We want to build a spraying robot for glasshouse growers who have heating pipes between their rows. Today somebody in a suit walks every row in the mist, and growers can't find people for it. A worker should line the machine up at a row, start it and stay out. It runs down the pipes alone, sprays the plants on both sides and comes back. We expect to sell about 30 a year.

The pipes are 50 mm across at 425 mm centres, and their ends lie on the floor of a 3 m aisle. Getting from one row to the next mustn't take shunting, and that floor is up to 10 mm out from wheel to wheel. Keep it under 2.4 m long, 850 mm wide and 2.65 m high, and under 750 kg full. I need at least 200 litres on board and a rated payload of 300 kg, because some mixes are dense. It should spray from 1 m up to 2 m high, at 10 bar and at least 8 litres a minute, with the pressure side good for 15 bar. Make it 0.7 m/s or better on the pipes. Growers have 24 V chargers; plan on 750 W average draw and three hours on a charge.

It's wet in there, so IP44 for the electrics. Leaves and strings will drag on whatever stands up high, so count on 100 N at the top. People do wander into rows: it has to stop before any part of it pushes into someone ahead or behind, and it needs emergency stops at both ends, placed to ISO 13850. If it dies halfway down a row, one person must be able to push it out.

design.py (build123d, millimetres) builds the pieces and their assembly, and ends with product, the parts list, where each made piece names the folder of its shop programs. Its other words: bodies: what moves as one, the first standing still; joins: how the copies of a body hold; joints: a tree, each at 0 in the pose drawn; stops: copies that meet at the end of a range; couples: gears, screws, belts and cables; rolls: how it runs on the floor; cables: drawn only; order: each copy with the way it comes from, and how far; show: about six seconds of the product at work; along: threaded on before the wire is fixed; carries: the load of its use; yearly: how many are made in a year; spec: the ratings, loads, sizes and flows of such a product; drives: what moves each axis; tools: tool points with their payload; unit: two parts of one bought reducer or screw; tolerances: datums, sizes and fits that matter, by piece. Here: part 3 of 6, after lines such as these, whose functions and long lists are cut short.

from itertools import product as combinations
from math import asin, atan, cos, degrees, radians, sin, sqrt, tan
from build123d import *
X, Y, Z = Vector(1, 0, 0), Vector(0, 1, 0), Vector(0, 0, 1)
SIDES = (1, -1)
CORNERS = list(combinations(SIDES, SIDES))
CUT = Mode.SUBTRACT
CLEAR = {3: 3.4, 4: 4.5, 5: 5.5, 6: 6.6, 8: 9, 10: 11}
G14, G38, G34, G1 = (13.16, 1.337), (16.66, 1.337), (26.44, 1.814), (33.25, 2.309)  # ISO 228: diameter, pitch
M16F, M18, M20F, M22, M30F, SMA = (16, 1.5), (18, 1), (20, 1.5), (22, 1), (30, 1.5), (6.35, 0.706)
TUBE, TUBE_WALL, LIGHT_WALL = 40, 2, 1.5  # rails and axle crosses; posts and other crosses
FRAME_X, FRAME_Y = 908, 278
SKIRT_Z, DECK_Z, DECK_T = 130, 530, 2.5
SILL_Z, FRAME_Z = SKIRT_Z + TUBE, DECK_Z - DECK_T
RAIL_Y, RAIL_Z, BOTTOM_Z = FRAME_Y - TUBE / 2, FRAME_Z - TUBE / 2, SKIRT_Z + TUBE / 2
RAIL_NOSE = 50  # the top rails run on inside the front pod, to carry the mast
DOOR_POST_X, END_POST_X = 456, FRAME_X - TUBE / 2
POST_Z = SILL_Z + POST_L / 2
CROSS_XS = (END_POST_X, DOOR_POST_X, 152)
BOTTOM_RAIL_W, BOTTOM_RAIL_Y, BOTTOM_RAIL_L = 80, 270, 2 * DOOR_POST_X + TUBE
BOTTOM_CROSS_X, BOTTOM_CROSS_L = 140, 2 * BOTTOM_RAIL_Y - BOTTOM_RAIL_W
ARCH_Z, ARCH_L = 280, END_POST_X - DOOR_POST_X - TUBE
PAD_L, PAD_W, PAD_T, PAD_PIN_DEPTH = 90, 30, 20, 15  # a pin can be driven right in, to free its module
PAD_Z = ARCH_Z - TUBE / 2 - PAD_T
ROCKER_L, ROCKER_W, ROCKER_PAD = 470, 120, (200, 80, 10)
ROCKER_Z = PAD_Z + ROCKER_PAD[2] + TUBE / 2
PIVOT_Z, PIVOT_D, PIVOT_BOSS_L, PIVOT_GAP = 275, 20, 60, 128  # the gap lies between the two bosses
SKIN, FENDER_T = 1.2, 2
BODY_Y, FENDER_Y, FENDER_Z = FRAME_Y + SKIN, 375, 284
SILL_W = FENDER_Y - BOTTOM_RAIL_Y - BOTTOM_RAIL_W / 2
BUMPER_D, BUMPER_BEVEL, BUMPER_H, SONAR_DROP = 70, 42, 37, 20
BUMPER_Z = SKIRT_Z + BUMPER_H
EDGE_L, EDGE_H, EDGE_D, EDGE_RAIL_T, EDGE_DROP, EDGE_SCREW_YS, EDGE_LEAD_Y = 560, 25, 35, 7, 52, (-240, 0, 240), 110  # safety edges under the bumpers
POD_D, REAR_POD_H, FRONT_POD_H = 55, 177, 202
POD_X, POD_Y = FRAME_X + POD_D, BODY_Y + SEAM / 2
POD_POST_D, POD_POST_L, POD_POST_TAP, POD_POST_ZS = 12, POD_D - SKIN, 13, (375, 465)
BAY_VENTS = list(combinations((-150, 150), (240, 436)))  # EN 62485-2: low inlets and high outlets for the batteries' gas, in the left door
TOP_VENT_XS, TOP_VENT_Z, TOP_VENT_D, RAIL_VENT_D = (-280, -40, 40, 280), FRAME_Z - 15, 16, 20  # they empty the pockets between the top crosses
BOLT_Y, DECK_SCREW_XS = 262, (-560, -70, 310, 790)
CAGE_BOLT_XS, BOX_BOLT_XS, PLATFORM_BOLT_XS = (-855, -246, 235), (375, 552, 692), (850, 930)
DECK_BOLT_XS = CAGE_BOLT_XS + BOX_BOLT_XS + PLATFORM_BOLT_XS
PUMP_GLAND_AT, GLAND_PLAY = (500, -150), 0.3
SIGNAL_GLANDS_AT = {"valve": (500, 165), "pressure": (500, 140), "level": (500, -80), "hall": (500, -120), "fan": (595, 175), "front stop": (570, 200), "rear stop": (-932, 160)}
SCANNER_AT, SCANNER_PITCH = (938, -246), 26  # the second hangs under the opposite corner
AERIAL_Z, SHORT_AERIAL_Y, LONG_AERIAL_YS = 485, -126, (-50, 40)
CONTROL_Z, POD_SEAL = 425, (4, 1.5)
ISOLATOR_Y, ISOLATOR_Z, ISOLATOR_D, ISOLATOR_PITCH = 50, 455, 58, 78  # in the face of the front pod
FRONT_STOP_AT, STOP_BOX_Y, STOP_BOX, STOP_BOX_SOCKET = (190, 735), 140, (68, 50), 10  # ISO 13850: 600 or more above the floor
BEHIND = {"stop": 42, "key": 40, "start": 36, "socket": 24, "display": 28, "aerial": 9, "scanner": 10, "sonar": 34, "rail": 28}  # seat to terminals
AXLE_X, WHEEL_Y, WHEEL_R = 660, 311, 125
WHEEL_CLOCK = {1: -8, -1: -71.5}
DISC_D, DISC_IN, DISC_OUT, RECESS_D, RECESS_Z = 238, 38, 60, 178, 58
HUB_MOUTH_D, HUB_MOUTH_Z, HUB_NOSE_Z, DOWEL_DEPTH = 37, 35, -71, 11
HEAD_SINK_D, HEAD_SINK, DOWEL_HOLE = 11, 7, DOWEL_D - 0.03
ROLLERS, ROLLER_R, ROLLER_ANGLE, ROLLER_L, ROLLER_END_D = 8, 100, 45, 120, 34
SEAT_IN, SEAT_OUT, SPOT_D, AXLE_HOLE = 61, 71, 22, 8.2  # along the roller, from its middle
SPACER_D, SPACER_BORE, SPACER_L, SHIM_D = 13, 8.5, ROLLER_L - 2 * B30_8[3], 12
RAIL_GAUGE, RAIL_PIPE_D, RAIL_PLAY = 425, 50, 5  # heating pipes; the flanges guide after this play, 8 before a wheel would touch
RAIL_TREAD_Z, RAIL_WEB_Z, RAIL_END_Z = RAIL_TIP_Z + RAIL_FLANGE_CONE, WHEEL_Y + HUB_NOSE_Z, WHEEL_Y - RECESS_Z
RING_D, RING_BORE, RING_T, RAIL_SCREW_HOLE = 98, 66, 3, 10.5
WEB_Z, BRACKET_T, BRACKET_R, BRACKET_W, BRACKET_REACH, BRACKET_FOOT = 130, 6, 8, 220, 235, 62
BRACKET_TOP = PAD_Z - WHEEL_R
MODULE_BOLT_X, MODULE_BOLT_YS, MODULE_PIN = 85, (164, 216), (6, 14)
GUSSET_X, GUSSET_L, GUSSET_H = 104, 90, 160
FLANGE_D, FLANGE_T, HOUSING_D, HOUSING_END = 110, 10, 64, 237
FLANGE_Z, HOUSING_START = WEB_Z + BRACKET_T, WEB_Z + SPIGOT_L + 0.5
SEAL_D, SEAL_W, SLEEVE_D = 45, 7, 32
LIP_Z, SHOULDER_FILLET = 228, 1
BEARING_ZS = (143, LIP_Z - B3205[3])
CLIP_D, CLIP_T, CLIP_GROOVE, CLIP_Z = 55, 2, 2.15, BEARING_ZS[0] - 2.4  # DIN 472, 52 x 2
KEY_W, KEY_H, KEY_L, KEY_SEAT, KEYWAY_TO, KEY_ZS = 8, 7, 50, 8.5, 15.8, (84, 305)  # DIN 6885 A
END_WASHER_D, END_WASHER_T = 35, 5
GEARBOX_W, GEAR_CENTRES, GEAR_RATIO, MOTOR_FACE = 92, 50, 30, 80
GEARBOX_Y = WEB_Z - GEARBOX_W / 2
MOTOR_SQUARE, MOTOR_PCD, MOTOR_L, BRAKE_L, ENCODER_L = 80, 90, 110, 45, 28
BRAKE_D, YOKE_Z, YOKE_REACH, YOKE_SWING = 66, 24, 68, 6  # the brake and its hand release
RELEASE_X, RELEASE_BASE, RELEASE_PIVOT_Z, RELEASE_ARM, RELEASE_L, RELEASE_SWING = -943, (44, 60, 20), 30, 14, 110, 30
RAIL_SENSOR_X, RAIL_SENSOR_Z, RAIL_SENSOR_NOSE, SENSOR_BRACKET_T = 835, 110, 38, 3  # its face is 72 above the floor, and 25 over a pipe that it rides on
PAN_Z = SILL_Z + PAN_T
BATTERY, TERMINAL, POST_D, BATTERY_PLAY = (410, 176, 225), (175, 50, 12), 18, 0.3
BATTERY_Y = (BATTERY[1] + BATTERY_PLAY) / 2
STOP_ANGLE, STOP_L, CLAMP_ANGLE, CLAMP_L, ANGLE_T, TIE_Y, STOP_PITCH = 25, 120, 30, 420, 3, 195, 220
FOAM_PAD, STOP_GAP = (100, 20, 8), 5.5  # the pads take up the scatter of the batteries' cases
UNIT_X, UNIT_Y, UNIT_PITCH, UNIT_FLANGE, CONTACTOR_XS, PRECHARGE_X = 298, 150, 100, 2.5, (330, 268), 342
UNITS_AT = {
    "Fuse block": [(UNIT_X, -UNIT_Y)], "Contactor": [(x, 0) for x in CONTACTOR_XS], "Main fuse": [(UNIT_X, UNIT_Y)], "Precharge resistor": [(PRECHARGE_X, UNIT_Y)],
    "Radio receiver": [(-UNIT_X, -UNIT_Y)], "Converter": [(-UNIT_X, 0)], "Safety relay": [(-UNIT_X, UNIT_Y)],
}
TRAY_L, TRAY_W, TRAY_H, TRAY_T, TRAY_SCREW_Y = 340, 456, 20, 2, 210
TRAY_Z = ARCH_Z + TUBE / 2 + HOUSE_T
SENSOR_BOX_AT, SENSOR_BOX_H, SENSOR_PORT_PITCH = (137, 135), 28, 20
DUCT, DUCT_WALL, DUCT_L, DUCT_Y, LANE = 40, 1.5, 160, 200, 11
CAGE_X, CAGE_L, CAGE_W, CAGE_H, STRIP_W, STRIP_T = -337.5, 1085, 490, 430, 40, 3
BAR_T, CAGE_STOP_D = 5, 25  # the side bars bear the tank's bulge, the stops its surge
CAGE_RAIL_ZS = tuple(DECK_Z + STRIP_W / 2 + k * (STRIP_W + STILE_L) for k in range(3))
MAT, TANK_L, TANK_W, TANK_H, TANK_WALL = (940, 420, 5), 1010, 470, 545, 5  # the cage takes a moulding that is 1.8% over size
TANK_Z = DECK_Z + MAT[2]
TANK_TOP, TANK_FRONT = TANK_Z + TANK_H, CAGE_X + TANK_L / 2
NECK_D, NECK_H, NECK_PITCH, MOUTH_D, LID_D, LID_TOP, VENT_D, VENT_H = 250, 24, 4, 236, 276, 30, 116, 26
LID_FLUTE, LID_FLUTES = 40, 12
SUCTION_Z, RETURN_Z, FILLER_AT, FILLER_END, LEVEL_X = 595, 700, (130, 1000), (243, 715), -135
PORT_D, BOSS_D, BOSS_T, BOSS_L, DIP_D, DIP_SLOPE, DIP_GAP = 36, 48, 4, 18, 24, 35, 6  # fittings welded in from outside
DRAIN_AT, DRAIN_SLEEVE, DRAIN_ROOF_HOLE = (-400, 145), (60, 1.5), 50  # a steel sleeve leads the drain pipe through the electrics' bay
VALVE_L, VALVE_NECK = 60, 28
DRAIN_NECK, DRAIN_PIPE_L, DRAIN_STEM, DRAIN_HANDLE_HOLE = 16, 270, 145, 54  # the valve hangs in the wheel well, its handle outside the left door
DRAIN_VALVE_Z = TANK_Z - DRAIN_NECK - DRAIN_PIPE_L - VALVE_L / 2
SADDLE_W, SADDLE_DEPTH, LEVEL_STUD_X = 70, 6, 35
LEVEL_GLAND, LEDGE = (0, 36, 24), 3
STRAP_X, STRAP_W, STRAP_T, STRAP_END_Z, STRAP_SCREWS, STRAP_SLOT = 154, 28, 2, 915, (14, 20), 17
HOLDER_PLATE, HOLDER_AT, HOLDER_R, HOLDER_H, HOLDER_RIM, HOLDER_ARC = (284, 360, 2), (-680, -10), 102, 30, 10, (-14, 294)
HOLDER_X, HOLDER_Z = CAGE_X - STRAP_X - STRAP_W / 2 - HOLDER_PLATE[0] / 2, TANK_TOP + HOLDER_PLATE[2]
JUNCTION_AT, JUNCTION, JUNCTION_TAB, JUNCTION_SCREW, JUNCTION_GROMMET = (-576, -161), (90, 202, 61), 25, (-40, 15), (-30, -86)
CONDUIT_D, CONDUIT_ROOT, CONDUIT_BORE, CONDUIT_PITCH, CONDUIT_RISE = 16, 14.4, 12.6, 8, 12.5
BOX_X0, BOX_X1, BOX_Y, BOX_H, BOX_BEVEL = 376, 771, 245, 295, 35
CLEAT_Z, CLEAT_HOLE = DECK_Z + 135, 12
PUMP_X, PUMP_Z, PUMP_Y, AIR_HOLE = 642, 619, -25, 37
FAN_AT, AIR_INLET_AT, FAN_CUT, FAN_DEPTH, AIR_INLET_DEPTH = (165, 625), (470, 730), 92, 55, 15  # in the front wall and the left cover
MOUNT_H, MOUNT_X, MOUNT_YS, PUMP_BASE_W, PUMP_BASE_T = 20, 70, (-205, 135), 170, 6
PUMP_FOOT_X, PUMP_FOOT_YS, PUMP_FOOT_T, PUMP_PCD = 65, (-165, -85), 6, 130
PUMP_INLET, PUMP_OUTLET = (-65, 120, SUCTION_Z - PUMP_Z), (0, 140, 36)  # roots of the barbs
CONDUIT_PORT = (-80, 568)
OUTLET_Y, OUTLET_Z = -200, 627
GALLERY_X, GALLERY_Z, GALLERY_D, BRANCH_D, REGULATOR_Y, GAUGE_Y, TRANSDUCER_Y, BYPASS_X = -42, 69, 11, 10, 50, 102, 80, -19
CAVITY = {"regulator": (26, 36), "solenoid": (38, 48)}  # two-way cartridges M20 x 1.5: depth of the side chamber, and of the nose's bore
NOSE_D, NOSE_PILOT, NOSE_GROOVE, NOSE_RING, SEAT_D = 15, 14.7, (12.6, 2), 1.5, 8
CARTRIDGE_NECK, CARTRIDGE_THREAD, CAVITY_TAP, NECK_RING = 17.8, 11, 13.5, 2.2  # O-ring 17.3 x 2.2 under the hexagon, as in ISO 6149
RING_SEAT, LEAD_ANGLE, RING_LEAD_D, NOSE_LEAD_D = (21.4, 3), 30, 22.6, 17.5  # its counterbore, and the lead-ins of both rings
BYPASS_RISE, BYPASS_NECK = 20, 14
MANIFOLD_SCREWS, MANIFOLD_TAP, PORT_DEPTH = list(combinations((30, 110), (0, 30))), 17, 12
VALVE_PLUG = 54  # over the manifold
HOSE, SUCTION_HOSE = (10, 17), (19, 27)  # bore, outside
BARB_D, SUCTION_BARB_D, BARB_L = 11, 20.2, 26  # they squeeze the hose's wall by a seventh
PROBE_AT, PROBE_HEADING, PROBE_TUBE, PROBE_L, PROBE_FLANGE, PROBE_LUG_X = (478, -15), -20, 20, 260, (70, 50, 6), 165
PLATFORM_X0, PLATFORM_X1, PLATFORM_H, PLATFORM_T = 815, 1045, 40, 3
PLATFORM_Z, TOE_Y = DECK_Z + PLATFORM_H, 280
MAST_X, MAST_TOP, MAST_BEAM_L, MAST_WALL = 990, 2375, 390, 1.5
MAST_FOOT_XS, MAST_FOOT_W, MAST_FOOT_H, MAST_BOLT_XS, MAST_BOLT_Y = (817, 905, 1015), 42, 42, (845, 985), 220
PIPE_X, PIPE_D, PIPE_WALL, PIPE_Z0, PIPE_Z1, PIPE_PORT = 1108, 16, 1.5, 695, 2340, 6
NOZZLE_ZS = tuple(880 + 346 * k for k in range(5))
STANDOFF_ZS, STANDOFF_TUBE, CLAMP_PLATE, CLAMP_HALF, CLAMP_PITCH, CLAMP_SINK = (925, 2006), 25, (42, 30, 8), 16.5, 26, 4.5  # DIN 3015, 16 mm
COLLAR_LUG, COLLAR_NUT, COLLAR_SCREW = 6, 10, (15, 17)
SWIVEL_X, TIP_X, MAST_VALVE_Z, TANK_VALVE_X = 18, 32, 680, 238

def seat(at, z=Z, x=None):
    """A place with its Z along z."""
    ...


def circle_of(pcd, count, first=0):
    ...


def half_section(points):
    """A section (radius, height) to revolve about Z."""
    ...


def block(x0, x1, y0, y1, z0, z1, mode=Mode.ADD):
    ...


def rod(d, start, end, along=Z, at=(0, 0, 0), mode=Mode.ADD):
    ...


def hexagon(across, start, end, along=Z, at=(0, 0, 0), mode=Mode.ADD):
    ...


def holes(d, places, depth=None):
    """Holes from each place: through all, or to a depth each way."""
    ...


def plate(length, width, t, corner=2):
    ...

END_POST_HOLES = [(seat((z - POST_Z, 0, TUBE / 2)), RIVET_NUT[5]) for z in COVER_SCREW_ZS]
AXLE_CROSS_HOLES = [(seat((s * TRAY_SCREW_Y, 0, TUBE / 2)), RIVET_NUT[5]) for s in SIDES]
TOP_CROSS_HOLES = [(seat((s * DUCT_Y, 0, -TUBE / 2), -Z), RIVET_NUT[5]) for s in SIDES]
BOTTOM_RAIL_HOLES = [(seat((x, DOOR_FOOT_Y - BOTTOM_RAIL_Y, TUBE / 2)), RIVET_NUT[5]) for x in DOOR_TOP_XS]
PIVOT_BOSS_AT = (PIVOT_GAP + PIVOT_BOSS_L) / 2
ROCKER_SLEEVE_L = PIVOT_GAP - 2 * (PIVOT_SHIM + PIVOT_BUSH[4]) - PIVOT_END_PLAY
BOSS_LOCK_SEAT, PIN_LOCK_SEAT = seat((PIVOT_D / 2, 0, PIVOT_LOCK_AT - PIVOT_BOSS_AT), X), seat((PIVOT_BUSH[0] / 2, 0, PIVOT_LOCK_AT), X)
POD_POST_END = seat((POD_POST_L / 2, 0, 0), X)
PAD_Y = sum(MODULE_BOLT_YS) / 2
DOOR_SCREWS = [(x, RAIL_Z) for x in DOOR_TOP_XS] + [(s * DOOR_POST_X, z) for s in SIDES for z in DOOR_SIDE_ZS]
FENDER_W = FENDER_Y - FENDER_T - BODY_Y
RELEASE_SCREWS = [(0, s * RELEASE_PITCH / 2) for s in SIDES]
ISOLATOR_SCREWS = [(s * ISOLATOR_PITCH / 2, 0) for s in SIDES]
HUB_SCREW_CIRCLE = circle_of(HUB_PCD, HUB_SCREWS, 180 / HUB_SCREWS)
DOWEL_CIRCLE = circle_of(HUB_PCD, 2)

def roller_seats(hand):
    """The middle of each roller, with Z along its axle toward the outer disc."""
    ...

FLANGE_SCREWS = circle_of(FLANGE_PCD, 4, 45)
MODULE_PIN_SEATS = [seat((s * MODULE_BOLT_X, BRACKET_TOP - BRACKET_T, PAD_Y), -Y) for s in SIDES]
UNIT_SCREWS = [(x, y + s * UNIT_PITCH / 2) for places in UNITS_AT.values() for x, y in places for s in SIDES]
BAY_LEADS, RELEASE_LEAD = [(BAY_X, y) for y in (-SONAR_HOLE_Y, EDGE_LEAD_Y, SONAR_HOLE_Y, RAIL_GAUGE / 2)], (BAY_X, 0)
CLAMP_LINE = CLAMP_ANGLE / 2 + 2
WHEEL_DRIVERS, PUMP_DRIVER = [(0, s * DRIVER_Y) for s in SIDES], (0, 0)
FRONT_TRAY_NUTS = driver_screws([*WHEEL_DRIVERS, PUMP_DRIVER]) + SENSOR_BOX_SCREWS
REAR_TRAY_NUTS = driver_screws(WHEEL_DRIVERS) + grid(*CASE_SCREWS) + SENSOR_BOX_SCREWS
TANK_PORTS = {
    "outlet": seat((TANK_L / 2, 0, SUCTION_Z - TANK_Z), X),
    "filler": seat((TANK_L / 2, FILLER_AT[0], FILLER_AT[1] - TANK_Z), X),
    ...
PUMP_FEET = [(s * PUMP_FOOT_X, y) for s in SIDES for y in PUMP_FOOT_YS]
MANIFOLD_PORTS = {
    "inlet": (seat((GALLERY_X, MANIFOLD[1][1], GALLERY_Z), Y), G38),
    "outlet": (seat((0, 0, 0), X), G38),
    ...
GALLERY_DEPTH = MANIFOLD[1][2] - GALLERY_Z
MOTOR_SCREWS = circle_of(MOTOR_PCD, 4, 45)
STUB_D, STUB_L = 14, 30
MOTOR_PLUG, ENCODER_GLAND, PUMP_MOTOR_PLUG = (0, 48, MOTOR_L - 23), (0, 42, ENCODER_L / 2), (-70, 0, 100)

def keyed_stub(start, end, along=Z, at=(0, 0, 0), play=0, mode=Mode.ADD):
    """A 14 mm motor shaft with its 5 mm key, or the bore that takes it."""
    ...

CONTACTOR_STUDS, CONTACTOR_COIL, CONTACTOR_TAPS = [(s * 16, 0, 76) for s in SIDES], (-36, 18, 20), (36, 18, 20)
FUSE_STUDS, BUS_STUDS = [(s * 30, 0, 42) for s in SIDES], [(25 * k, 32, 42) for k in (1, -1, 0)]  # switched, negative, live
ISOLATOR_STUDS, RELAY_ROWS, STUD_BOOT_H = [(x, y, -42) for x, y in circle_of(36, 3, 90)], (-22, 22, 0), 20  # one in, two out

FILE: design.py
def make_aerial(length, lean):
    """An SMA stub along Z, a knuckle, and a whip that rises along Y."""
    knuckle = Vector(0, 0, 12)
    with BuildPart() as aerial:
        rod(SMA[0], -BEHIND["aerial"], 0)
        rod(11, 0, 18)
        with Locations(seat(knuckle, (0, cos(radians(lean)), sin(radians(lean))))):
            Cone(5, 2.5, length, align=(Align.CENTER, Align.CENTER, Align.MIN))
    return aerial.part


def make_scanner():
    with BuildPart() as scanner:
        revolve(half_section([(0, -BEHIND["scanner"]), (5, -BEHIND["scanner"]), (5, 0), (22, 0), (22, 18), (21, 18), (19.5, 33), (17, 35), (0, 35)]), Axis.Z)
        holes(4, [(s * SCANNER_PITCH / 2, 0) for s in SIDES], 9)
    return scanner.part


def make_conduit_clip(loop=True, tail=0):
    """A stick-on base with its tie, round a conduit along X."""
    middle = (0, 0, CONDUIT_RISE)
    with BuildPart() as clip:
        plate(19, 19, 4)
        if loop:
            rod(CONDUIT_D + 3, -2.5, 2.5, X, middle)
            rod(CONDUIT_D + 0.15, -10, 10, X, middle, CUT)
        if tail:
            block(-2.5, 2.5, -0.6, 0.6, CONDUIT_D + 5, CONDUIT_D + tail)
    return clip.part


# ---------------------------------------------------------------- bought pump and fittings; Z points away from the seat

PUMP_SCREWS = circle_of(PUMP_PCD, 4, 45)
PUMP_MOTOR_L = 180


def make_pump_motor():
    """Z along the shaft, away from the pump; Y up"""
    sole = DECK_Z + MOUNT_H + PUMP_BASE_T - PUMP_Z
    with BuildPart() as motor:
        plate(110, 110, 10, corner=9)
        rod(104, 10, PUMP_MOTOR_L - 35)
        rod(110, PUMP_MOTOR_L - 35, PUMP_MOTOR_L)
        block(-30, 30, sole, -40, 40, PUMP_MOTOR_L - 25)
        block(-PUMP_FOOT_X - 10, PUMP_FOOT_X + 10, sole, sole + PUMP_FOOT_T, PUMP_Y - PUMP_FOOT_YS[1] - 12, PUMP_Y - PUMP_FOOT_YS[0] + 12)
        block(PUMP_MOTOR_PLUG[0], -45, -20, 20, PUMP_MOTOR_PLUG[2] - 25, PUMP_MOTOR_PLUG[2] + 25)
        rod(57, 25, PUMP_MOTOR_L - 50, mode=CUT)
        rod(15.2, 0, PUMP_MOTOR_L - 38, mode=CUT)
        holes(8, [(*p, PUMP_MOTOR_L) for p in circle_of(70, 12) + circle_of(36, 6)], 4)
        holes(6, PUMP_SCREWS, 10)
        holes(CLEAR[6], [seat((x, sole, PUMP_Y - y), Y) for x, y in PUMP_FEET], PUMP_FOOT_T)
    return motor.part


def make_pump_motor_rotor():
    with BuildPart() as rotor:
        rod(15, 0, PUMP_MOTOR_L - 40)
        rod(56, 30, PUMP_MOTOR_L - 55)
        keyed_stub(-STUB_L, 0)
    return rotor.part


def make_pump():
    """Three diaphragms round a crank along Y; the valves in its end cover are left undrawn"""
    inlet, outlet = Vector(PUMP_INLET), Vector(PUMP_OUTLET)
    with BuildPart() as pump:
        block(-55, 55, 0, 10, -55, 55)
        fillet(pump.edges().filter_by(Axis.Y), 9)
        rod(80, 10, 100, Y)
        for x, z in circle_of(2, 3, 90):
            rod(64, 30, 57, (x, 0, z), (0, 64, 0))
        rod(110, 100, outlet.Y, Y)
        hexagon(22, 50, 70, Z, (0, inlet.Y, 0))  # the safety valve spills from its outlet to its inlet
        rod(SUCTION_HOSE[1], -25, 0, -X, inlet)
        rod(SUCTION_BARB_D, 0, BARB_L, -X, inlet)
        rod(BARB_D, 0, BARB_L, Y, outlet)
        rod(15, inlet.X, BARB_L, -X, inlet, CUT)
        rod(15, inlet.Z, outlet.Z, Z, (0, inlet.Y, 0), CUT)
        rod(7.5, inlet.Y - outlet.Y, BARB_L, Y, outlet, CUT)
        rod(26.2, 0, 96, Y, mode=CUT)
        rod(50, 48, 80, Y, mode=CUT)
        holes(CLEAR[6], [seat((x, 0, z), Y) for x, z in PUMP_SCREWS], 10)
    return pump.part


def make_pump_crank():
    with BuildPart() as crank:
        rod(26, -94, -1)
        rod(38, -79.9, -48.1, at=(4, 0, 0))
        keyed_stub(-STUB_L - 2, 0, play=0.04, mode=CUT)
    return crank.part


def make_rubber_mount():
    with BuildPart() as mount:
        rod(25, 0, MOUNT_H)
        rod(6, -10, 0)
        holes(6, [(0, 0, MOUNT_H)], 9)
    return mount.part


def make_fitting(steps, bore=0, across=None):
    """A turned fitting from steps (diameter, from, to), with a hexagon (across, from, to)."""
    with BuildPart() as fitting:
        for step in steps:
            rod(*step)
        if across:
            hexagon(*across)
        if bore:
            Hole(bore / 2)
    return fitting.part


def make_hose_tail(neck, body=HOSE[1]):
    return make_fitting([(G38[0], -PORT_DEPTH + 1, 0), (body, 0, neck), (BARB_D, neck, neck + BARB_L)], 7.5, (22, 0, 8))


def make_elbow_tail(thread, barb, bore, rise, neck):
    """Its elbow swivels, and points along X."""
    middle, body = (0, 0, rise), barb + 6
    with BuildPart() as tail:
        rod(thread[0], 1 - PORT_DEPTH, 0)
        hexagon(round(thread[0] + 5.5), 0, 2.5)
        rod(body - 1, 0, rise + body / 2 + 1)
        rod(body - 3, 0, neck, X, middle)
        rod(barb, neck, neck + BARB_L, X, middle)
        rod(bore + 1, -PORT_DEPTH, rise + bore / 2 + 0.5, mode=CUT)
        rod(bore, 0, neck + BARB_L, X, middle, CUT)
    return tail.part


def seal_depth(name):
    return sum(CAVITY[name]) / 2 + 0.5


def cartridge_nose(name, window, seat_z):
    """The cage of a cartridge: windows to the side chamber, and the bore from its tip up to its own seat."""
    groove, tip = seal_depth(name), 0.5 - CAVITY[name][1]
    rod(NOSE_D - 0.06, tip, -groove - NOSE_GROOVE[1] / 2)
    rod(NOSE_GROOVE[0], tip, -CARTRIDGE_THREAD)
    rod(NOSE_D - 0.06, NOSE_GROOVE[1] / 2 - groove, -CARTRIDGE_THREAD)
    rod(M20F[0], -CARTRIDGE_THREAD, -RING_SEAT[1])
    rod(CARTRIDGE_NECK, -RING_SEAT[1], 0)
    rod(SEAT_D, tip, seat_z, mode=CUT)
    rod(SEAT_D - 1, -NOSE_D, NOSE_D, Y, (0, 0, window), CUT)


def make_o_ring(groove, bore, cord):
    with BuildPart() as seal:
        Torus((groove + bore) / 4, cord / 2)
    return seal.part


def make_nose_seal():
    return make_o_ring(NOSE_GROOVE[0], NOSE_D, NOSE_RING)


def make_neck_seal():
    return make_o_ring(CARTRIDGE_NECK, RING_SEAT[0], NECK_RING)

def make_regulator():  # drawn shut
    with BuildPart() as regulator:
        cartridge_nose("regulator", BYPASS_X, BYPASS_X - 5)
        hexagon(32, 0, 10)
        for step in ((30, 10, 50), (12, 50, 70), (16, 70, 74)):
            rod(*step)
    return regulator.part


def make_regulator_knob():
    with BuildPart() as knob:
        rod(46, 50, 112)
        fillet(knob.edges().filter_by(GeomType.CIRCLE), 6)
        holes(6, [(*p, 81) for p in circle_of(49, 12)], 31)
        rod(12.05, 50, 70, mode=CUT)
        rod(16.2, 70, 74.1, mode=CUT)
    return knob.part


def make_solenoid_valve():  # drawn open
    with BuildPart() as valve:
        cartridge_nose("solenoid", -GALLERY_DEPTH, 4 - GALLERY_DEPTH)
        hexagon(27, 0, 8)
        rod(36, 8, 48)
        rod(14, 48, VALVE_PLUG)
    return valve.part


def make_gauge():
    return make_fitting([(G14[0], -10, 0), (42, 8, 30)], across=(17, 0, 8))


def make_transducer():
    return make_fitting([(G14[0], -10, 0), (20, 8, 42), (12, 42, VALVE_PLUG)], across=(19, 0, 8))


PORT_THREAD = [(G34[0], -12, 0), (34, 0, 5)]
OUTLET_L, RETURN_L, FILTER_L, TAIL_L, WIDE_TAIL_L, STRAINER_L, SOCKET = TANK_VALVE_X - VALVE_L / 2 - TANK_FRONT - BOSS_T, 96, 68, 10, 14, 70, 13
FILLER_LEG = (-28, 58)  # mouth of the elbow: across and along its thread; it swings clear over the cage's rail
JET_THREAD, JET_THROAT, JET_L, JET_RISE, UNION_L, UNION_FLANGE = G38, 6.5, 25, 30, 12, 4  # the jet's root stands this high over the tank's floor
DIP_WAY = Vector(0, -sin(radians(DIP_SLOPE)), -cos(radians(DIP_SLOPE)))
DIP_DROP = SUCTION_Z - TANK_Z - TANK_WALL - DIP_GAP
DIP_ROOT, DIP_L = Vector(0, 0, -BOSS_L - TANK_WALL / 2), DIP_DROP / sin(radians(DIP_SLOPE))
RETURN_DIP_L = (RETURN_Z - TANK_Z - TANK_WALL - JET_RISE) / sin(radians(DIP_SLOPE))


def make_tank_boss():
    return make_fitting([(PORT_D, -BOSS_L, 0), (BOSS_D, 0, BOSS_T)], G34[0])


def dip_boss(length, bore):
    """A weld-in boss with a tube that slopes down into the tank; Y is up."""
    rod(DIP_D, -10, length, DIP_WAY, DIP_ROOT)
    rod(PORT_D, -BOSS_L, 0)
    rod(BOSS_D, 0, BOSS_T)
    rod(G34[0], 4 - BOSS_L, BOSS_T, mode=CUT)
    rod(bore, -13, length, DIP_WAY, DIP_ROOT, CUT)


def make_suction_foot():  # it draws from just above the floor
    with BuildPart() as foot:
        dip_boss(DIP_L + DIP_D, SUCTION_HOSE[0])
        block(-DIP_D, DIP_D, -DIP_DROP, -3 * DIP_DROP, 0, -3 * DIP_L, CUT)
    return foot.part


def make_return_foot():  # it leads the bypass down to the mixing jet
    with BuildPart() as foot:
        dip_boss(RETURN_DIP_L, 14)
        rod(JET_THREAD[0], RETURN_DIP_L - PORT_DEPTH, RETURN_DIP_L, DIP_WAY, DIP_ROOT, CUT)
    return foot.part


def make_drain_boss():  # it ends flush with the tank's floor
    with BuildPart() as boss:
        rod(PORT_D, -TANK_WALL, DRAIN_NECK)
        rod(BOSS_D, 0, BOSS_T)
        Hole(SUCTION_HOSE[0] / 2)
        holes(G34[0], [(0, 0, DRAIN_NECK)], SOCKET + 1)
    return boss.part


def make_wide_tail():
    return make_fitting([(G34[0], 1 - PORT_DEPTH, 0), (SUCTION_BARB_D, 0, WIDE_TAIL_L + BARB_L)], 15, (32, 0, 8))


def make_long_nipple(length):
    return make_fitting([*PORT_THREAD, (30, 5, length), (G34[0], length, length + SOCKET)], 19, (32, length - 22, length - 10))


def make_return_fitting():
    with BuildPart() as fitting:
        for step in (*PORT_THREAD, (20, 5, RETURN_L), (BARB_D, RETURN_L, RETURN_L + BARB_L)):
            rod(*step)
        hexagon(28, 66, 80)
        Hole(4)
    return fitting.part


def make_mixing_jet():  # it sweeps the floor, away from the suction foot
    with BuildPart() as jet:
        thread, throat = JET_THREAD[0] / 2, JET_THROAT / 2
        revolve(half_section([(5.5, -10), (thread, -10), (thread, 0), (9, 0), (5, JET_L), (throat, JET_L), (5.5, 5)]), Axis.Z)
        hexagon(19, 0, 5)
        rod(11, 0, 5, mode=CUT)
    return jet.part


def make_filler_plug():  # it stops the end of the filler hose
    return make_fitting([(SUCTION_BARB_D, -BARB_L, 0), (SUCTION_HOSE[1], 0, 6)])


def make_filler_elbow():
    with BuildPart() as elbow:
        for step in PORT_THREAD:
            rod(*step)
        with BuildLine(Plane.YZ) as way:
            FilletPolyline((0, 5), (0, FILLER_LEG[1]), FILLER_LEG, radius=18)
        with BuildSketch(Plane.XY.offset(5)):
            Circle(16.5)
            Circle(10, mode=CUT)
        sweep(path=way.line)
        rod(20, -12, 5, mode=CUT)
        rod(G34[0], 0, 12, Y, (0, *FILLER_LEG), CUT)
    return elbow.part


def make_level_sensor():
    with BuildPart() as sensor:
        rod(G34[0], -20, 0)
        rod(66, 0, 3)
        rod(50, 3, 54)
        rod(64, 54, 61)
        for s in SIDES:  # the screws of its cap
            rod(6, 61, 63, at=(s * 24, -12, 0))
        rod(14, 0, 3, at=(LEVEL_STUD_X, 0, 0))  # a stud on its flange
        rod(5, 3, 22, at=(LEVEL_STUD_X, 0, 0))
        rod(16, 0, LEVEL_GLAND[1], Y, (0, 0, LEVEL_GLAND[2]))
    return sensor.part


def make_tank_neck():
    with BuildPart() as neck:
        rod(LID_D - 6, 0, 3)
        rod(NECK_D, 0, NECK_H)
        rod(MOUTH_D, -TANK_WALL, 0)
        Hole(MOUTH_D / 2 - 3)
        rod(MOUTH_D + 4, NECK_H - LEDGE, NECK_H, mode=CUT)
    return neck.part


def make_tank_lid():
    neck, rim, well = NECK_D / 2, LID_D / 2, 92
    with BuildPart() as lid:
        revolve(half_section([
            (neck, 4), (rim, 4), (rim, 10), (rim - 4, LID_TOP - 3), (rim - 8, LID_TOP), (well + 8, LID_TOP), (well + 4, LID_TOP - 3), (20, LID_TOP - 3),
            (20, NECK_H), (neck, NECK_H),
        ]), Axis.Z)
        for angle in (0, 60, 120):
            with Locations(Pos(0, 0, LID_TOP - 1.5) * Rot(0, 0, angle)):
                Box(2 * well + 16, 6, 3)
        holes(LID_FLUTE, [(*p, LID_TOP) for p in circle_of(LID_D + LID_FLUTE - 14, LID_FLUTES)], LID_TOP - 12)
        rod(VENT_D, LID_TOP - 3, LID_TOP + 1, mode=CUT)
        rod(40, 0, LID_TOP, mode=CUT)
    return lid.part


def make_vent_cap():
    with BuildPart() as cap:
        rod(VENT_D, 0, VENT_H)
        fillet(cap.edges().sort_by(Axis.Z)[-1], 5)
        rod(40, -12, 0)
        rod(34, -12, 3, mode=CUT)
        rod(VENT_D - 8, 3, VENT_H - 3, mode=CUT)
        holes(3, [seat((x, y, 6), (x, y, 0)) for x, y in circle_of(VENT_D, 4, 45)], 6)  # air holes
    return cap.part


def make_fill_basket():  # hangs by its lip on the ledge in the neck
    rim = MOUTH_D / 2 - 4
    with BuildPart() as basket:
        revolve(half_section([(rim + 5, 2), (rim + 5, 0), (rim, 0), (rim, -16), (rim - 25, -170), (0, -170), (0, -168), (rim - 27, -168), (rim - 2, -16), (rim - 2, 2)]), Axis.Z)
        holes(30, [(*p, -170) for p in circle_of(120, 8)], 3)
    return basket.part


def ball_valve(union, neck):
    """The way along Z, the stem along Y; with a union, its outlet has a thread for the strainer's fly nut."""
    half = VALVE_L / 2
    with BuildPart() as valve:
        hexagon(33, -half, half - union * (UNION_L + 1))
        if union:
            rod(G1[0], 0, half)
        rod(40, -15, 15)
        rod(18, 0, neck, Y)
        Sphere(15.05, mode=CUT)
        Hole(9.5)
        holes(G34[0], [(0, 0, s * half) for s in SIDES[union:]], SOCKET + 1)
        rod(8.1, 0, neck, Y, mode=CUT)
    return valve.part


def make_tank_valve():
    return ball_valve(1, VALVE_NECK)


def make_drain_valve():  # the neck's extension is fitted once the valve is screwed home; they are drawn as one
    return ball_valve(0, DRAIN_STEM)


def make_mast_valve():
    """A compression socket for the pipe above, a hose tail below."""
    socket, tail = PIPE_Z0 - MAST_VALVE_Z, 62
    with BuildPart() as valve:
        hexagon(24, socket, socket + 14)
        rod(25, -22, socket)
        hexagon(22, -34, -22)
        rod(20, -tail, -34)
        rod(BARB_D, -tail - BARB_L, -tail)
        rod(13, 0, 18, Y)
        Sphere(8.05, mode=CUT)
        Hole(3.75)
        rod(PIPE_D, socket, socket + 14, mode=CUT)
        rod(6.1, 0, 18, Y, mode=CUT)
    return valve.part


def make_valve_ball(ball, bore, stem, neck, wing):
    with BuildPart() as plug:
        Sphere(ball / 2)
        rod(stem, 0, neck + 1, Y)
        rod(2.4 * stem, neck + 0.2, neck + 9, Y)
        block(-2.5, 2.5, neck + 2, neck + 14, -wing, wing)
        Hole(bore / 2)
    return plug.part


BOWL_WAY = Vector(-0.55, -0.8, -0.25).normalized()


def make_strainer():
    """A Y strainer along X, its bowl toward the side. With its fly nut slackened it swings up, so that the bowl comes off."""
    root = (STRAINER_L - 15, 0, 0)
    with BuildPart() as strainer:
        rod(30, 0, UNION_FLANGE, X)
        rod(24, 0, STRAINER_L, X)
        rod(36, 16, STRAINER_L, X)
        rod(SUCTION_BARB_D, STRAINER_L, STRAINER_L + BARB_L, X)
        rod(32, 0, 50, BOWL_WAY, root)
        for k in range(4):
            rod(52, 46 + 9 * k, 52 + 9 * k, BOWL_WAY, root)
        rod(46, 46, 85, BOWL_WAY, root)
        rod(40, 85, 128, BOWL_WAY, root)
        rod(22, 0, 122, BOWL_WAY, root, CUT)
        rod(15, 0, STRAINER_L + BARB_L, X, mode=CUT)
    return strainer.part


def make_union_nut():
    with BuildPart() as nut:
        rod(42, 1 - UNION_L, UNION_FLANGE + 4)
        holes(5, circle_of(45, 8))
        Hole(12.2)
        rod(G1[0], -UNION_L, UNION_FLANGE, mode=CUT)
    return nut.part


def make_hose(points, size, radius):
    with BuildPart() as hose:
        with BuildLine() as way:
            FilletPolyline(*points, radius=radius)
        with BuildSketch(Plane(origin=points[0], z_dir=Vector(points[1]) - Vector(points[0]))):
            Circle(size[1] / 2)
            Circle(size[0] / 2, mode=CUT)
        sweep(path=way.line)
    return hose.part


def make_conduit(way):
    """Corrugated outside; its bore is drawn smooth"""
    count = 2 * round(way.length / CONDUIT_PITCH)
    planes, across = [], None
    for k in range(count + 1):
        along = way % (k / count)
        across = along.cross(X) if across is None else across - along * across.dot(along)
        planes.append(Plane(origin=way @ (k / count), x_dir=across, z_dir=along))
    with BuildPart() as conduit:
        loft([Face(Wire.make_circle((CONDUIT_D, CONDUIT_ROOT)[k % 2] / 2, plane)) for k, plane in enumerate(planes)], ruled=True, clean=False)
        with BuildSketch(planes[0]):
            Circle(CONDUIT_BORE / 2)
        sweep(path=way, mode=CUT, clean=False)
    return conduit.part


def make_hose_clip(size):
    """A worm-drive clip: its band, the worm's housing and the screw's head."""
    worm = size[1] / 2 + 4.5
    with BuildPart() as clip:
        rod(size[1] + 1.2, -4.5, 4.5)
        block(-6, 6, 0, worm, -4.5, 4.5)
        rod(8, -6, 6, X, (0, worm, 0))
        hexagon(7, 6, 13, X, (0, worm, 0))
        Hole(size[1] / 2)
    return clip.part


def make_nozzle_body():
    """A slit collar with a stub for a swivel on each side."""
    y, z = COLLAR_SCREW
    with BuildPart() as body:
        rod(24, -12, z + 5)
        block(-COLLAR_NUT, COLLAR_LUG, 0, y + 5, z - 5, z + 5)
        rod(22, -SWIVEL_X, SWIVEL_X, X)
        rod(12, -SWIVEL_X - 9, SWIVEL_X + 9, X)
        Hole(PIPE_D / 2)
        rod(PIPE_PORT, -2 * SWIVEL_X, 2 * SWIVEL_X, X, mode=CUT)
        block(-0.75, 0.75, 0, y + 5, -12, z + 5, CUT)
        rod(CLEAR[4], 0, 2 * COLLAR_LUG, X, (0, y, z), CUT)
        rod(4, -COLLAR_NUT, 0, X, (0, y, z), CUT)
    return body.part


def make_nozzle_swivel():
    """Turns about X and sprays along Y; the anti-drip check stands opposite the tip."""
    branch = (TIP_X, 0, 0)
    with BuildPart() as swivel:
        rod(25, SWIVEL_X, TIP_X + 15, X)
        fillet(swivel.edges().sort_by(Axis.X)[-1], 5)
        rod(18, -24, 17, Y, branch)
        rod(G14[0], 17, 25, Y, branch)
        rod(12.05, SWIVEL_X, TIP_X + 5, X, mode=CUT)
        rod(PIPE_PORT, 0, 25, Y, branch, CUT)
    return swivel.part


def make_nozzle_tip():
    with BuildPart() as tip:
        revolve(half_section([(G14[0] / 2, 0), (10, 0), (10, 11), (8, 14), (5, 14), (0.75, 11.5), (0.75, 10.5), (G14[0] / 2, 9)]), Axis.Z)
    return tip.part


def make_pipe_cap():
    with BuildPart() as cap:
        hexagon(20, -16, -2)
        rod(19, -2, 12)
        rod(PIPE_D, -16, 0, mode=CUT)
    return cap.part


def make_pipe_clamp():
    """One shell; the pipe lies along Y."""
    with BuildPart() as shell:
        block(-CLAMP_PLATE[0] / 2, CLAMP_PLATE[0] / 2, -CLAMP_PLATE[1] / 2, CLAMP_PLATE[1] / 2, 0.3, CLAMP_HALF)
        rod(PIPE_D, -20, 20, Y, mode=CUT)
        holes(CLEAR[6], [(s * CLAMP_PITCH / 2, 0) for s in SIDES])
        holes(11, [(s * CLAMP_PITCH / 2, 0, CLAMP_HALF) for s in SIDES], CLAMP_SINK)
    return shell.part


def make_tube_plug(size, head, high):
    with BuildPart() as plug:
        plate(head, head, high, corner=2 * MAST_WALL)
        with BuildSketch():
            RectangleRounded(size - 2 * MAST_WALL, size - 2 * MAST_WALL, MAST_WALL)
        extrude(amount=-12)
    return plug.part


def make_air_vent(hole, slots, pitch, length):
    a, c = hole / 2, hole / 2 + 1
    with BuildPart() as vent:
        revolve(half_section([(0, 1), (c, 1), (c, 0), (a, 0), (a, -SKIN), (c, -SKIN), (a - 1, -6), (a - 3, -6), (a - 3, -1), (0, -1)]), Axis.Z)
        with BuildSketch():
            with GridLocations(1, pitch, 1, slots):
                SlotOverall(length, 2)
        extrude(amount=2, both=True, mode=CUT)
    return vent.part


# ---------------------------------------------------------------- where everything goes

FLIP, ACROSS = Rot(180, 0, 0), Rot(0, 0, 90)


def up(height):
    return Pos(0, 0, height)


def on(bases, places):
    """Each place on each base; a place may be a point."""
    return [base * (place if isinstance(place, Location) else Pos(place)) for base in bases for place in places]


def seats(drilled, d=None):
    return [place for place, size in drilled if d in (None, size)]


def behind(places, t):
    return on(places, [up(-t) * FLIP])


def turned(side):
    return Rot(0, 0, 90 - 90 * side)


TOP_RAILS = {s: Pos(RAIL_NOSE / 2, s * RAIL_Y, RAIL_Z) for s in SIDES}
BOTTOM_RAILS = [Pos(0, s * BOTTOM_RAIL_Y, BOTTOM_Z) * turned(s) for s in SIDES]
DOOR_POSTS = [seat((sx * DOOR_POST_X, sy * RAIL_Y, POST_Z), Y * sy, Z) for sx, sy in CORNERS]
END_POSTS = [seat((sx * END_POST_X, sy * RAIL_Y, POST_Z), X * sx, Z) for sx, sy in CORNERS]
POD_POSTS = [turned(sx) * Pos(FRAME_X + POD_POST_L / 2, sx * sy * RAIL_Y, z) for sx, sy in CORNERS for z in POD_POST_ZS]
END_CROSSES = [Pos(s * END_POST_X, 0, BOTTOM_Z) * ACROSS for s in SIDES]
BOTTOM_CROSSES = [Pos(s * BOTTOM_CROSS_X, 0, BOTTOM_Z) * ACROSS for s in SIDES]
AXLE_CROSSES = [Pos(sx * AXLE_X + s * MODULE_BOLT_X, 0, ARCH_Z) * ACROSS for sx, s in CORNERS]
PIVOT = seat((AXLE_X, 0, PIVOT_Z), X)
TOP_CROSSES = [Pos(s * x, 0, RAIL_Z) * ACROSS for x in CROSS_XS for s in SIDES]
DUCT_SCREW_SEATS = on(TOP_CROSSES[2:], seats(TOP_CROSS_HOLES))
DECK_SCREW_SEATS = [Pos(x, s * BOLT_Y, FRAME_Z) for x in DECK_SCREW_XS for s in SIDES]
DOOR_SCREW_SEATS = [seat((x, s * FRAME_Y, z), Y * s) for s in SIDES for x, z in DOOR_SCREWS]
DOOR_FOOT_SEATS = on(BOTTOM_RAILS, seats(BOTTOM_RAIL_HOLES))
LEFT_DOOR = seat((0, FRAME_Y, 0), Y)
COVER_SCREW_SEATS, TRAY_SCREW_SEATS = on(END_POSTS, seats(END_POST_HOLES)), on(AXLE_CROSSES, seats(AXLE_CROSS_HOLES))
DECK_BOLT_SEATS = [
    Pos(x, s * BOLT_Y, DECK_Z + t) for xs, t in ((CAGE_BOLT_XS, STRIP_T), (BOX_BOLT_XS, SKIN), (PLATFORM_BOLT_XS, PLATFORM_T)) for x in xs for s in SIDES
]
BUMPERS = [seat((s * FRAME_X, 0, BUMPER_Z), -Z, X * s) for s in SIDES]
EDGES = on(BUMPERS, [seat((BUMPER_D, 0, EDGE_DROP), X)])
RELEASE = Pos(RELEASE_X, 0, BUMPER_Z)
HOUSES = [turned(s) for s in SIDES]
RAIL_SENSORS = [turned(s) * Pos(RAIL_SENSOR_X, RAIL_GAUGE / 2, RAIL_SENSOR_Z) for s in SIDES]
SCANNERS = [turned(s) * seat((*SCANNER_AT, FRAME_Z - height), -Z, Y) for s, height in zip(SIDES, (FRONT_POD_H, REAR_POD_H))]


def beside(y):
    return [seat((sx * AXLE_X, sy * y, 0), Y * -sx, X * sx) for sx, sy in CORNERS]


def rear_panel(y, z=CONTROL_Z):
    return seat((-POD_X, y, z), -X)


CAGE_STOPS = [Pos(CAGE_X + s * ((CAGE_L - CAGE_STOP_D) / 2 - ANGLE_T), 0, CAGE_RAIL_ZS[1]) * ACROSS for s in SIDES]
FRONT_STOP, REAR_STOP = seat((BOX_X1, *FRONT_STOP_AT), X), seat((CAGE_STOPS[1].position.X - CAGE_STOP_D / 2, STOP_BOX_Y, CAGE_RAIL_ZS[1]), -X)
AERIALS = [rear_panel(y, AERIAL_Z) for y in (SHORT_AERIAL_Y, *LONG_AERIAL_YS)]

AXLES = [seat((sx * AXLE_X, 0, WHEEL_R), Y * sy) for sx, sy in CORNERS]
SHAFTS = [axle * Rot(0, 0, 90 + WHEEL_CLOCK[sx]) for axle, (sx, _) in zip(AXLES, CORNERS)]
WHEELS, HANDS = on(SHAFTS, [up(WHEEL_Y)]), [sx * sy for sx, sy in CORNERS]  # seen from above, the rollers make an X
ROLLER_PLACES = [wheel * place for wheel, hand in zip(WHEELS, HANDS) for place in roller_seats(hand)]
GEARBOXES = [Pos(sx * AXLE_X, sy * GEARBOX_Y, WHEEL_R) * turned(sx) for sx, sy in CORNERS]
MOTORS = on(GEARBOXES, [seat((-MOTOR_FACE, 0, GEAR_CENTRES), -X)])
BRAKES = [motor * up(MOTOR_L) * turned(hand) for motor, hand in zip(MOTORS, HANDS)]  # each release arm points to the robot's middle
MODULE_SEATS = on(AXLES, [seat((s * MODULE_BOLT_X, BRACKET_TOP - BRACKET_T, y), -Y) for s in SIDES for y in MODULE_BOLT_YS])

TRAYS = [turned(s) * Pos(AXLE_X, 0, TRAY_Z) for s in SIDES]
UNITS = {name: [seat((*p, PAN_Z), Z, Y) for p in places] for name, places in UNITS_AT.items()}
STUDDED = {"Fuse block": (BUS_STUDS, 24), "Contactor": (CONTACTOR_STUDS, 62), "Main fuse": (FUSE_STUDS, 24)}
ISOLATOR = seat((POD_X, ISOLATOR_Y, ISOLATOR_Z), X)
DRIVERS = on(TRAYS, [(*p, TRAY_T) for p in WHEEL_DRIVERS]) + on(TRAYS[:1], [(*PUMP_DRIVER, TRAY_T)])
SENSOR_BOXES = on(TRAYS, [Pos(*SENSOR_BOX_AT, TRAY_T) * ACROSS])
DUCT_Z = FRAME_Z - TUBE - DUCT / 2
CONTROL = TRAYS[1] * up(TRAY_T)
BATTERY_TOP = PAN_Z + BATTERY[2]
BATTERY_STOPS = on(
    [turned(s) * up(PAN_Z) for s in SIDES],
    [Pos(BATTERY[0] / 2 + STOP_GAP, s * BATTERY_Y, 0) * Rot(0, 0, -90) for s in SIDES] + [(s * STOP_PITCH / 2, BATTERY_Y + BATTERY[1] / 2 + STOP_GAP, 0) for s in SIDES],
)
PUMP_GLAND, SIGNAL_GLANDS = Pos(*PUMP_GLAND_AT, DECK_Z), [Pos(*at, DECK_Z) for at in SIGNAL_GLANDS_AT.values()]

TANK = Pos(CAGE_X, 0, TANK_Z)
BOSSES = {name: TANK * place for name, place in TANK_PORTS.items()}
PORTS = {name: boss * up(BOSS_T) for name, boss in BOSSES.items()}
DRAIN_VALVE, FILLER_TAIL = Pos(*DRAIN_AT, DRAIN_VALVE_Z), PORTS["filler"] * seat((0, *FILLER_LEG), -Y)
JUNCTION_BOX, HOLDER = Pos(*JUNCTION_AT, HOLDER_Z), Pos(*HOLDER_AT, HOLDER_Z) * Rot(0, 0, HOLDER_ARC[0])
CAGE_CLIPS = [seat((x, -CAGE_W / 2, z), -Y) * Rot(0, 0, slope) for x, z, slope in ((-511, 850, -55), (-89, 738, 6), (185, 742, -24))]
STRAP_CLIPS = [Pos(CAGE_X + s * STRAP_X, y, HOLDER_Z) * Rot(0, 0, heading) for s, y, heading in ((-1, -172, 18), (1, -145, 22))]

PUMP, PUMP_MOTOR = Pos(PUMP_X, PUMP_Y, PUMP_Z), seat((PUMP_X, PUMP_Y, PUMP_Z), -Y)
PUMP_BASE_Z = DECK_Z + MOUNT_H + PUMP_BASE_T
CLEATS = [seat((x + e * SKIN, s * (BOX_Y - SKIN), CLEAT_Z), Y * -s, Z * (-e * s)) for s in SIDES for x, e in ((BOX_X0, 1), (BOX_X1, -1))]
MANIFOLD_AT = Pos(BOX_X1 - SKIN, OUTLET_Y, OUTLET_Z)
TAPS = {name: MANIFOLD_AT * place for name, (place, _) in MANIFOLD_PORTS.items()}
BYPASS_ELBOW, FAN = TAPS["bypass"] * turned(-1), seat((BOX_X1, *FAN_AT), X)
TANK_VALVE, MAST_VALVE = seat((TANK_VALVE_X, 0, SUCTION_Z), X), Pos(PIPE_X, 0, MAST_VALVE_Z) * Rot(0, 0, 150)
STRAINER_X = TANK_VALVE_X + VALVE_L / 2
PROBE_TILT = degrees(atan((PROBE_FLANGE[1] - PROBE_TUBE) / 2 / PROBE_L))
PROBE = Pos(*PROBE_AT, DECK_Z + BOX_H + PROBE_FLANGE[1] / 2 * cos(radians(PROBE_TILT))) * Rot(0, 0, PROBE_HEADING) * Rot(0, PROBE_TILT, 0)
SWIVELS = [Pos(PIPE_X, 0, z) * turned(s) for z in NOZZLE_ZS for s in SIDES]
MAST_BOLTS = [Pos(x, s * MAST_BOLT_Y, PLATFORM_Z) for x in MAST_BOLT_XS for s in SIDES]


def point(place, x=0, y=0, z=0):
    return (place * Pos(x, y, z)).position


def way_of(place, local=Z):
    return point(place, *local) - place.position


SUCTION_END, PRESSURE_START = point(PUMP, *PUMP_INLET), point(PUMP, *PUMP_OUTLET)
PRESSURE_END, BYPASS_START = point(TAPS["inlet"], z=TAIL_L), point(BYPASS_ELBOW, BYPASS_NECK, 0, BYPASS_RISE)
SUCTION_WAY = [(STRAINER_X + STRAINER_L, 0, SUCTION_Z), (425, 0, SUCTION_Z), SUCTION_END - X * 72, SUCTION_END]
PRESSURE_WAY = [PRESSURE_START, PRESSURE_START + Y * 90, (PRESSURE_END.X, PRESSURE_START.Y + 90, PRESSURE_END.Z), PRESSURE_END]
RETURN_WAY = [BYPASS_START, BYPASS_START - X * 110, (460, 0, RETURN_Z), point(PORTS["return"], z=RETURN_L)]
MAST_WAY = [point(TAPS["outlet"], z=FILTER_L), (PLATFORM_X1, OUTLET_Y, OUTLET_Z), (PIPE_X, -105, 548), (PIPE_X, 0, 548), (PIPE_X, 0, MAST_VALVE_Z - 62)]
FILLER_WAY = [*[point(FILLER_TAIL, z=WIDE_TAIL_L + z) for z in (0, 60)], *[(FILLER_END[0], FILLER_AT[0], FILLER_END[1] + z) for z in (65, 0)]]


def slack_way(*stops):
    """Runs between points, with the widest bends that fit; it goes straight through the loop of each place among them."""
    points = [p for s in stops for p in ([point(s, x, 0, CONDUIT_RISE) for x in (-26, 26)] if isinstance(s, Location) else [Vector(s)])]
    with BuildLine() as way:
        here = points[0]
        for a, b, c in zip(points, points[1:], points[2:]):
            setback = min((b - a).length, (c - b).length) / 2 - 3
            start = b + (a - b).normalized() * setback
            Line(here, start)
            here = TangentArc(start, b + (c - b).normalized() * setback, tangent=b - a) @ 1
        Line(here, points[-1])
    return way.wire()


SIDE_CONDUIT_WAY = slack_way(
    (-617, -258, 1035), (-582, -260, 960), CAGE_CLIPS[0], (-445, -258, 783), (-338, -258, 738), (-214, -258, 728), CAGE_CLIPS[1], (98, -258, 754), CAGE_CLIPS[2],
    (236, -236, 680), (250, -200, 604), (285, -145, 570), (BOX_X0 - 42, *CONDUIT_PORT), (BOX_X0 + 25, *CONDUIT_PORT),
)
TOP_CONDUIT_WAY = slack_way(
    (-533, -253, 1031), (-520, -238, 1090), STRAP_CLIPS[0], (-340, -168, 1092), STRAP_CLIPS[1], (-132, -100, 1098), (-134, -60, 1102),
    (-170, -25, 1104), (-184, 50, 1104),
)


def hose_ends(points):
    ends = [(Vector(points[0]), Vector(points[1])), (Vector(points[-1]), Vector(points[-2]))]
    return [seat(a + (b - a).normalized() * 12, b - a) for a, b in ends]


PLACES = {
    # Frame and body
    "Bottom rail": BOTTOM_RAILS,
    "Bottom cross": BOTTOM_CROSSES,
    "End cross": END_CROSSES,
    "Door post": DOOR_POSTS,
    "End post": END_POSTS,
    "Arch rail": [Pos(sx * (DOOR_POST_X + END_POST_X) / 2, sy * RAIL_Y, ARCH_Z) for sx, sy in CORNERS],
    "Pivot cross": AXLE_CROSSES[:2],
    "Pivot boss": on([PIVOT, PIVOT * FLIP], [up(PIVOT_BOSS_AT)]),
    "Axle cross": AXLE_CROSSES[2:],
    "Module pad": on(AXLE_CROSSES[2:], [(s * PAD_Y, 0, -(TUBE + PAD_T) / 2) for s in SIDES]),
    "Left top rail": [TOP_RAILS[1]],
    "Right top rail": [TOP_RAILS[-1]],
    "Top cross": TOP_CROSSES,
    "Floor pan": [up(SILL_Z)],
    "Battery stop": BATTERY_STOPS,
    "Front wheel house": HOUSES[:1],
    "Rear wheel house": HOUSES[1:],
    "Drain sleeve": [Pos(*DRAIN_AT, TRAY_Z)],
    "Sensor bracket": RAIL_SENSORS,
    "Side panel": beside(FRAME_Y + SKIN / 2),
    "Fender": beside(BODY_Y + FENDER_W / 2),
    "Fender face": beside(FENDER_Y - FENDER_T / 2),
    "Sill": [Pos(0, s * (FENDER_Y - SILL_W / 2), SILL_Z) * FLIP for s in SIDES],
    "Bumper": BUMPERS[:1],
    "Rear bumper": BUMPERS[1:],
    "Pod post": POD_POSTS,
    "Pod screw": on(POD_POSTS, [POD_POST_END * up(SKIN)]),
    "Front pod": [seat((POD_X, 0, FRAME_Z), -X)],
    "Rear pod": [seat((-POD_X, 0, FRAME_Z), X)],
    "Deck": [up(FRAME_Z)],
    "Pod seal": [turned(s) * up(FRAME_Z) for s in SIDES],
    "Side door": [seat((0, -FRAME_Y, 0), -Y)],
    "Vented door": [LEFT_DOOR],
    "Bay filter": on([LEFT_DOOR], [(*p, SKIN) for p in BAY_VENTS]),
    "Top vent": on([LEFT_DOOR], [(x, TOP_VENT_Z, SKIN) for x in TOP_VENT_XS]),
    "Front cover": [seat((FRAME_X, 0, 0), X)],
    "Rear cover": [seat((-FRAME_X, 0, 0), -X)],
    "Rivet nut M5": DECK_SCREW_SEATS + DOOR_SCREW_SEATS + COVER_SCREW_SEATS + TRAY_SCREW_SEATS + DUCT_SCREW_SEATS + DOOR_FOOT_SEATS,
    "Rivet nut M8": [Pos(x, s * BOLT_Y, FRAME_Z) for x in DECK_BOLT_XS for s in SIDES],
    "Deck screw": on(DECK_SCREW_SEATS, [up(DECK_T)]),
    "Door screw": on(DOOR_SCREW_SEATS + DOOR_FOOT_SEATS, [up(SKIN)]),
    "Cover screw": on(COVER_SCREW_SEATS, [up(SKIN)]),
    "Deck washer": DECK_BOLT_SEATS,
    "Deck bolt": on(DECK_BOLT_SEATS, [up(1.6)]),
    # Rocker and drive modules
    "Rocker beam": [Pos(AXLE_X, 0, ROCKER_Z) * ACROSS],
    "Rocker pad": [Pos(AXLE_X, s * PAD_Y, PAD_Z + ROCKER_PAD[2] / 2) for s in SIDES],
    "Rocker sleeve": [PIVOT],
    "Rocker buffer": [Pos(AXLE_X + sx * MODULE_BOLT_X, sy * PAD_Y, PAD_Z + ROCKER_PAD[2]) for sx, sy in CORNERS],
    "Pivot bush": on([PIVOT, PIVOT * FLIP], [up(ROCKER_SLEEVE_L / 2)]),
    "Pivot shim": on([PIVOT, PIVOT * FLIP], [up(PIVOT_GAP / 2) * FLIP]),
    "Pivot pin": [PIVOT],

    "Pivot lock pin": [PIVOT * up(PIVOT_BOSS_AT) * BOSS_LOCK_SEAT],
    "Module bracket": AXLES,
    "Module gusset": on(AXLES, [seat((s * GUSSET_X, BRACKET_TOP - BRACKET_T, FLANGE_Z), X, Z) for s in SIDES]),
    "Module washer": MODULE_SEATS,
    "Module screw": on(MODULE_SEATS, [up(2)]),
    "Module pin": on(AXLES, MODULE_PIN_SEATS),
    "Bearing housing": AXLES,
    "Housing screw": on(AXLES, [(*p, FLANGE_Z + FLANGE_T) for p in FLANGE_SCREWS]),
    "Wheel shaft": SHAFTS,
    "Shaft bearing inner ring": on(AXLES, [up(BEARING_ZS[0])]),
    "Shaft bearing outer ring": on(AXLES, [up(BEARING_ZS[0])]),
    "Wheel bearing inner ring": on(AXLES, [up(BEARING_ZS[1])]),
    "Wheel bearing outer ring": on(AXLES, [up(BEARING_ZS[1])]),
    "Circlip": on(AXLES, [up(CLIP_Z + CLIP_GROOVE - CLIP_T)]),
    "Shaft seal": on(AXLES, [up(HOUSING_END - SEAL_W)]),
    "Seal sleeve": on(AXLES, [up(LIP_Z)]),
    "Key": on(SHAFTS, [up(z) for z in KEY_ZS]),
    "Gearbox": GEARBOXES,
    "Gearbox output": on(SHAFTS, [up(GEARBOX_Y)]),
    "Gearbox input": MOTORS,
    "Wheel motor": MOTORS,
    "Wheel motor rotor": MOTORS,
    "Motor brake": BRAKES,
    "Brake yoke": on(BRAKES, [up(YOKE_Z)]),
    "Motor encoder": on(MOTORS, [up(MOTOR_L + BRAKE_L)]),
    "Motor screw": on(MOTORS, [(*p, 8) for p in MOTOR_SCREWS]),
    "Release base": [RELEASE],
    "Release lever": [RELEASE * up(RELEASE_PIVOT_Z)],
    "Release clinch nut": behind(on([RELEASE], RELEASE_SCREWS), FENDER_T),
    "Release screw": on([RELEASE], [(*p, 4) for p in RELEASE_SCREWS]),
    # Wheels
    "Wheel hub": WHEELS,
    "Hub dowel": on(on(WHEELS, [up(0), FLIP]), [(*p, DISC_IN - DOWEL_DEPTH) for p in DOWEL_CIRCLE]),
    "Right-hand disc": on([w for w, hand in zip(WHEELS, HANDS) if hand > 0], [up(0), FLIP]),
    "Left-hand disc": on([w for w, hand in zip(WHEELS, HANDS) if hand < 0], [up(0), FLIP]),
    "Disc screw": on(WHEELS, [(*p, RECESS_Z - HEAD_SINK) for p in HUB_SCREW_CIRCLE]),
    "Rail roller": SHAFTS,
    "Roller sleeve": on(SHAFTS, [(*p, RAIL_WEB_Z) for p in HUB_SCREW_CIRCLE]),
    "Clamp ring": on(SHAFTS, [up(RAIL_WEB_Z) * FLIP]),
    "Rail roller screw": on(SHAFTS, [Pos(*p, RAIL_WEB_Z - RING_T) * FLIP for p in HUB_SCREW_CIRCLE]),
    "Roller core": ROLLER_PLACES,
    "Roller tread": ROLLER_PLACES,
    "Roller spacer": ROLLER_PLACES,
    "Roller bearing inner ring": on(ROLLER_PLACES, [up(SPACER_L / 2), FLIP * up(SPACER_L / 2)]),
    "Roller bearing outer ring": on(ROLLER_PLACES, [up(SPACER_L / 2), FLIP * up(SPACER_L / 2)]),
    "Roller shim": on(ROLLER_PLACES, [up(ROLLER_L / 2), FLIP * up(ROLLER_L / 2)]),
    "Roller axle screw": on(ROLLER_PLACES, [up(SEAT_OUT)]),
    "Roller nut": behind(ROLLER_PLACES, SEAT_OUT),
    "End washer": on(WHEELS, [up(HUB_MOUTH_Z)]),
    "End screw": on(WHEELS, [up(HUB_MOUTH_Z + END_WASHER_T)]),
    # Supply and control
    "Battery": [turned(s) * Pos(0, BATTERY_Y, PAN_Z) for s in SIDES],
    "Battery pad": on(BATTERY_STOPS, [seat((0, 0, STOP_ANGLE / 2), -Y)]),
    "Terminal boot": [Pos(end * TERMINAL[0], s * (BATTERY_Y + TERMINAL[1]), BATTERY_TOP) * Rot(0, 0, s * (10 if end > 0 else -90)) for s, end in CORNERS],
    "Battery clamp": [Pos(CLAMP_LINE, 0, BATTERY_TOP) * ACROSS],
    "Tie rod": [Pos(0, s * TIE_Y, BATTERY_TOP + 17) for s in SIDES],
    "Tie rod lock nut": [Pos(0, s * TIE_Y, PAN_Z) for s in SIDES],
    "Tie rod nut": [Pos(0, s * TIE_Y, BATTERY_TOP + ANGLE_T) for s in SIDES],
    "Pan clinch nut M6": [Pos(0, s * TIE_Y, SILL_Z) * FLIP for s in SIDES],
    "Pan clinch nut M4": [Pos(*p, SILL_Z) * FLIP for p in UNIT_SCREWS],
    **UNITS,
    "Isolator": [ISOLATOR],
    "Isolator clinch nut": behind(on([ISOLATOR], ISOLATOR_SCREWS), SKIN),
    "Isolator screw": on([ISOLATOR], [(*p, UNIT_FLANGE) for p in ISOLATOR_SCREWS]),
    "Stud boot": [place * Pos(x, y, foot) for name, (tops, foot) in STUDDED.items() for place in UNITS[name] for x, y, _ in tops]
    + behind(on([ISOLATOR], [p[:2] for p in ISOLATOR_STUDS]), 24),
    "Unit screw": [Pos(*p, PAN_Z + UNIT_FLANGE) for p in UNIT_SCREWS],
    "Roof grommet": on(HOUSES[:1], [(*p, TRAY_Z) for p in BAY_LEADS]) + on(HOUSES[1:], [(*p, TRAY_Z) for p in BAY_LEADS + [RELEASE_LEAD]]),
    "Front tray": TRAYS[:1],
    "Rear tray": TRAYS[1:],
    "Tray clinch nut": behind(on(TRAYS[:1], FRONT_TRAY_NUTS) + on(TRAYS[1:], REAR_TRAY_NUTS), 0),
